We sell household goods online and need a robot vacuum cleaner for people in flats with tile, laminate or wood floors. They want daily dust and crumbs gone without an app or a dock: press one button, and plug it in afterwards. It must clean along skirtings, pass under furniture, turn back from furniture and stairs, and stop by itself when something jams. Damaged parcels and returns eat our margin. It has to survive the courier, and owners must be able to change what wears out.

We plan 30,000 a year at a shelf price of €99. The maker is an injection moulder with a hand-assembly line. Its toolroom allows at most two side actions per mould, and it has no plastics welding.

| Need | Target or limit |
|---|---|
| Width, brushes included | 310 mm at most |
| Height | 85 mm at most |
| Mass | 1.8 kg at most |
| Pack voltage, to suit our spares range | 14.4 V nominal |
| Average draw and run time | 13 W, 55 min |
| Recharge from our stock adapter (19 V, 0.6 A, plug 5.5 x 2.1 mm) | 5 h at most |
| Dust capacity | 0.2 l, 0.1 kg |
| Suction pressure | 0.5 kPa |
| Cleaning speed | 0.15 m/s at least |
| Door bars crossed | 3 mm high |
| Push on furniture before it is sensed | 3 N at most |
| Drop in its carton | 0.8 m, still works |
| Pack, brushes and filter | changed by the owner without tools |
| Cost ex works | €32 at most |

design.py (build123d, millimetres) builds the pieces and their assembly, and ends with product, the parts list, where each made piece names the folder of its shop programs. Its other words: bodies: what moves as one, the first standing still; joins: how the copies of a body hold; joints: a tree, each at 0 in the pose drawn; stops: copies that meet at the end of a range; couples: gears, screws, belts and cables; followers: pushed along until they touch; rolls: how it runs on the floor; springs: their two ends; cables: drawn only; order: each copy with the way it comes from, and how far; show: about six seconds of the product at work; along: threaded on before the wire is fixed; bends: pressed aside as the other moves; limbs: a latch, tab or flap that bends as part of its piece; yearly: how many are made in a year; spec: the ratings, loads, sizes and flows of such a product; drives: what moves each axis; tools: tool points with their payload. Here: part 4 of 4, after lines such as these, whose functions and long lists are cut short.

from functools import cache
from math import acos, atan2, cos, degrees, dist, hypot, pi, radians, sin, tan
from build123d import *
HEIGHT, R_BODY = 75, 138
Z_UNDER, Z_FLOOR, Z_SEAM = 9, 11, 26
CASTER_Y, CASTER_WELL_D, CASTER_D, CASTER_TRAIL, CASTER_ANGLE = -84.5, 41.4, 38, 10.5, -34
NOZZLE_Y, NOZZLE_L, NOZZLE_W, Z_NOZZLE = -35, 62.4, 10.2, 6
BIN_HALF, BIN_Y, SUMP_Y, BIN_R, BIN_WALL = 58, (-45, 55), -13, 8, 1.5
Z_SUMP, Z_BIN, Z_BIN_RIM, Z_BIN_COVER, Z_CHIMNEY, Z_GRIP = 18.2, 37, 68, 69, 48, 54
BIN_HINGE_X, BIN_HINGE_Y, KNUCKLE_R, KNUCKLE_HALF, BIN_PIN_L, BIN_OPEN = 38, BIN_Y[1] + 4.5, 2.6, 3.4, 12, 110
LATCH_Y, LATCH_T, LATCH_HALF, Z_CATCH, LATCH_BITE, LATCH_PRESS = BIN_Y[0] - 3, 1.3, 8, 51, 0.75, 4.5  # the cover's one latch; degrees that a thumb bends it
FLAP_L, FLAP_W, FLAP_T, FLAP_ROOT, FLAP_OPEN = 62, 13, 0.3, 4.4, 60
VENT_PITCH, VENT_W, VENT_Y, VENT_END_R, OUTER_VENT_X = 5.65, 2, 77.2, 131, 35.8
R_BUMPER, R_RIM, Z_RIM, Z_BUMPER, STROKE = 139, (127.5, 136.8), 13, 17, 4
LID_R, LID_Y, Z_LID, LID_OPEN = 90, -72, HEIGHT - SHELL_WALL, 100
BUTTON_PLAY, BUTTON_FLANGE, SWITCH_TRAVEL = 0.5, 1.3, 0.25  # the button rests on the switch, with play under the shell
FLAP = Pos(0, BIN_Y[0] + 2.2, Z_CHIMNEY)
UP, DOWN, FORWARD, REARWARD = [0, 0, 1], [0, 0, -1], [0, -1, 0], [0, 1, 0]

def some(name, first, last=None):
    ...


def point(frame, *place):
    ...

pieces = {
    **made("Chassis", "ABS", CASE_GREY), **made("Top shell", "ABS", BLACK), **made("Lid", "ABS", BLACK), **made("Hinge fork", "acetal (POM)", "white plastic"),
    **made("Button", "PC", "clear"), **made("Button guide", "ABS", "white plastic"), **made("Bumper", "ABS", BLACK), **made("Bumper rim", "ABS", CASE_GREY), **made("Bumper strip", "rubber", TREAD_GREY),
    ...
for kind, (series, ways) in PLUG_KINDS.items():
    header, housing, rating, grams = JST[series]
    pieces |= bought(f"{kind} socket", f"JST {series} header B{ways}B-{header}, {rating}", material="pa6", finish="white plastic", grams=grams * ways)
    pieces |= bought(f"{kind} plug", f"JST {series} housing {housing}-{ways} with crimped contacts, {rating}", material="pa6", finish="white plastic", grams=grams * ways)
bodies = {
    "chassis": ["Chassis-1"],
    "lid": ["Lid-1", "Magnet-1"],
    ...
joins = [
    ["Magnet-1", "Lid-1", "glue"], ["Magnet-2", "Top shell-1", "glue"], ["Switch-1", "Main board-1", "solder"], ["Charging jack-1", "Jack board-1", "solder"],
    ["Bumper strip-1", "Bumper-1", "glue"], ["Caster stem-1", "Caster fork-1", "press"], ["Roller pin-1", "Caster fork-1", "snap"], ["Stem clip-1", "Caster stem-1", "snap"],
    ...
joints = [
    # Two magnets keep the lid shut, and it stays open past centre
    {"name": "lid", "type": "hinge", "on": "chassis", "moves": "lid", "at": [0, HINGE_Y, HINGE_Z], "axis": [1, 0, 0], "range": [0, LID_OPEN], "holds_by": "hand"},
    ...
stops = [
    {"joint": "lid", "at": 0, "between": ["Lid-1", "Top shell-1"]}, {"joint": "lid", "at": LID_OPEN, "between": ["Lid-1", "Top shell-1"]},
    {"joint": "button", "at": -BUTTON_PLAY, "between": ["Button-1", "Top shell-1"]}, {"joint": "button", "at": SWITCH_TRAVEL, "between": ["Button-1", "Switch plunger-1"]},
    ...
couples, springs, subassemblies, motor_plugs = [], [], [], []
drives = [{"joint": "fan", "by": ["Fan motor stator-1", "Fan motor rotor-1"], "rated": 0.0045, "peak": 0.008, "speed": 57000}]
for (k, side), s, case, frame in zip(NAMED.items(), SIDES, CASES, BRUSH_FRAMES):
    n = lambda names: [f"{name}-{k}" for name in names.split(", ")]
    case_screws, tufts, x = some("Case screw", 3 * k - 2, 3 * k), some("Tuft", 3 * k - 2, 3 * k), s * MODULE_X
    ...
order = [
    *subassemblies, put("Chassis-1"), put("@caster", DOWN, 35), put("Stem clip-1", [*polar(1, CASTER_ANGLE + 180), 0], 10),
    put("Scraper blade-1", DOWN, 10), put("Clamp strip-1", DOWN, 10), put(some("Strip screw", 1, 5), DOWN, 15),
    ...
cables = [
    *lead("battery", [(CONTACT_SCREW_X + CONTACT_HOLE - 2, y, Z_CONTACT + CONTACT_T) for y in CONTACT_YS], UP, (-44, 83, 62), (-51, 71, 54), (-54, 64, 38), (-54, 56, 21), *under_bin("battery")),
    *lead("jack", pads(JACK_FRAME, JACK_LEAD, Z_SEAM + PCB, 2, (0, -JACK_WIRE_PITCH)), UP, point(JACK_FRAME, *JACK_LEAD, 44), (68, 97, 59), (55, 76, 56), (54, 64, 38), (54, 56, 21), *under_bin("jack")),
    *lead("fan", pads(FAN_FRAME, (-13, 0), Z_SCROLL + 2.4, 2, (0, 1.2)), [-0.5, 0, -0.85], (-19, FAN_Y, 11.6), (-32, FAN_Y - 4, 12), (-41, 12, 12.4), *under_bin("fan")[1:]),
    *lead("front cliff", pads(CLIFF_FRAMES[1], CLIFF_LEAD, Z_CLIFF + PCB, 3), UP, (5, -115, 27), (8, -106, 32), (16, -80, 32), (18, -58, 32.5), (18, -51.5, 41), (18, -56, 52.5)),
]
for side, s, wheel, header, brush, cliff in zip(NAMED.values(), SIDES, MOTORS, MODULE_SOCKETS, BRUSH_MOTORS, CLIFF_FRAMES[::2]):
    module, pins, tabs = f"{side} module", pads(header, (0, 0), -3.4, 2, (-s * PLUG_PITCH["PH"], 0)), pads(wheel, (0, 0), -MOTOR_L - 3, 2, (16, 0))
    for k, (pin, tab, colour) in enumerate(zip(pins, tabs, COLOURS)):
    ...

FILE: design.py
product = {
    "name": "Symbo robot vacuum cleaner",
    "yearly": 30000,
    "pieces": pieces,
    "bodies": bodies,
    "joins": joins,
    "joints": joints,
    "stops": stops,
    "couples": couples,
    "followers": [{"joint": "plunger", "between": ["Switch plunger-1", "Button-1"], "toward": -1}],
    "springs": springs,
    "drives": drives,
    "tools": [{"on": "Bin-1", "at": [0, 0, Z_BIN + BIN_WALL], "payload_kg": 0.1}],  # a full bin: 0.2 l of dust and grit
    "bends": [[tuft, "Scraper blade-1"] for tuft in some("Tuft", 1, 6)],
    "limbs": [{"name": "flap", "of": "Inlet flap-1", "box": [[-FLAP_L, FLAP_ROOT, -1], [FLAP_L, FLAP_W + 1, 1]], "at": point(FLAP, 0, FLAP_ROOT, FLAP_T / 2), "axis": [1, 0, 0], "range": [0, FLAP_OPEN]},
              {"name": "bin latch", "of": "Bin cover-1", "box": [[-LATCH_HALF - 1, LATCH_Y - 3, Z_CATCH - 4], [LATCH_HALF + 1, LATCH_Y + 0.5, Z_BIN_COVER - 3]],
               "at": [0, LATCH_Y - LATCH_T / 2, Z_BIN_COVER - 3], "axis": [1, 0, 0], "range": [0, LATCH_PRESS]}],
    "rolls": {"along": FORWARD, "wheels": [["left wheel", "Tyre-1"], ["right wheel", "Tyre-2"]]},
    "cables": cables,
    "order": order,
    "show": [
        {"move": {"button": SWITCH_TRAVEL}, "seconds": 0.3},
        {"move": {"button": 0, "roll": 40, "caster swivel": 90 - CASTER_ANGLE, "caster roller": -300, "left brush": 230, "right brush": 230, "fan": 1000, "flap": FLAP_OPEN}, "seconds": 0.3, "steady": True},
        {"move": {"roll": 400, "caster roller": -3050, "left brush": 1560, "right brush": 1560, "fan": 7200}, "seconds": 1.8, "steady": True},
        {"move": {"bumper": STROKE}, "seconds": 0.3},
        {"move": {"bumper": 0, "roll": 200, "caster swivel": -90 - CASTER_ANGLE, "caster roller": -4580,
                  "left brush": 2340, "right brush": 2340, "fan": 10800}, "seconds": 1, "steady": True},
        {"move": {"lid": LID_OPEN, "flap": 0}, "seconds": 0.8},
        {"move": {"bin": 75}, "seconds": 0.8},
        {"move": {"bin latch": LATCH_PRESS}, "seconds": 0.2},
        {"move": {"bin cover": BIN_OPEN}, "seconds": 0.7},
    ],
    "spec": {"grams": 1690, "size": [None, None, HEIGHT], "volts": 14.4, "watts": 13, "run_hours": 0.92,
             "flows": [{"of": "air", "bar": 0.005, "in": [0, NOZZLE_Y, Z_NOZZLE + 2], "out": [0, VENT_Y + 10, Z_UNDER + 1], "open": {"flap": FLAP_OPEN}}]},
}
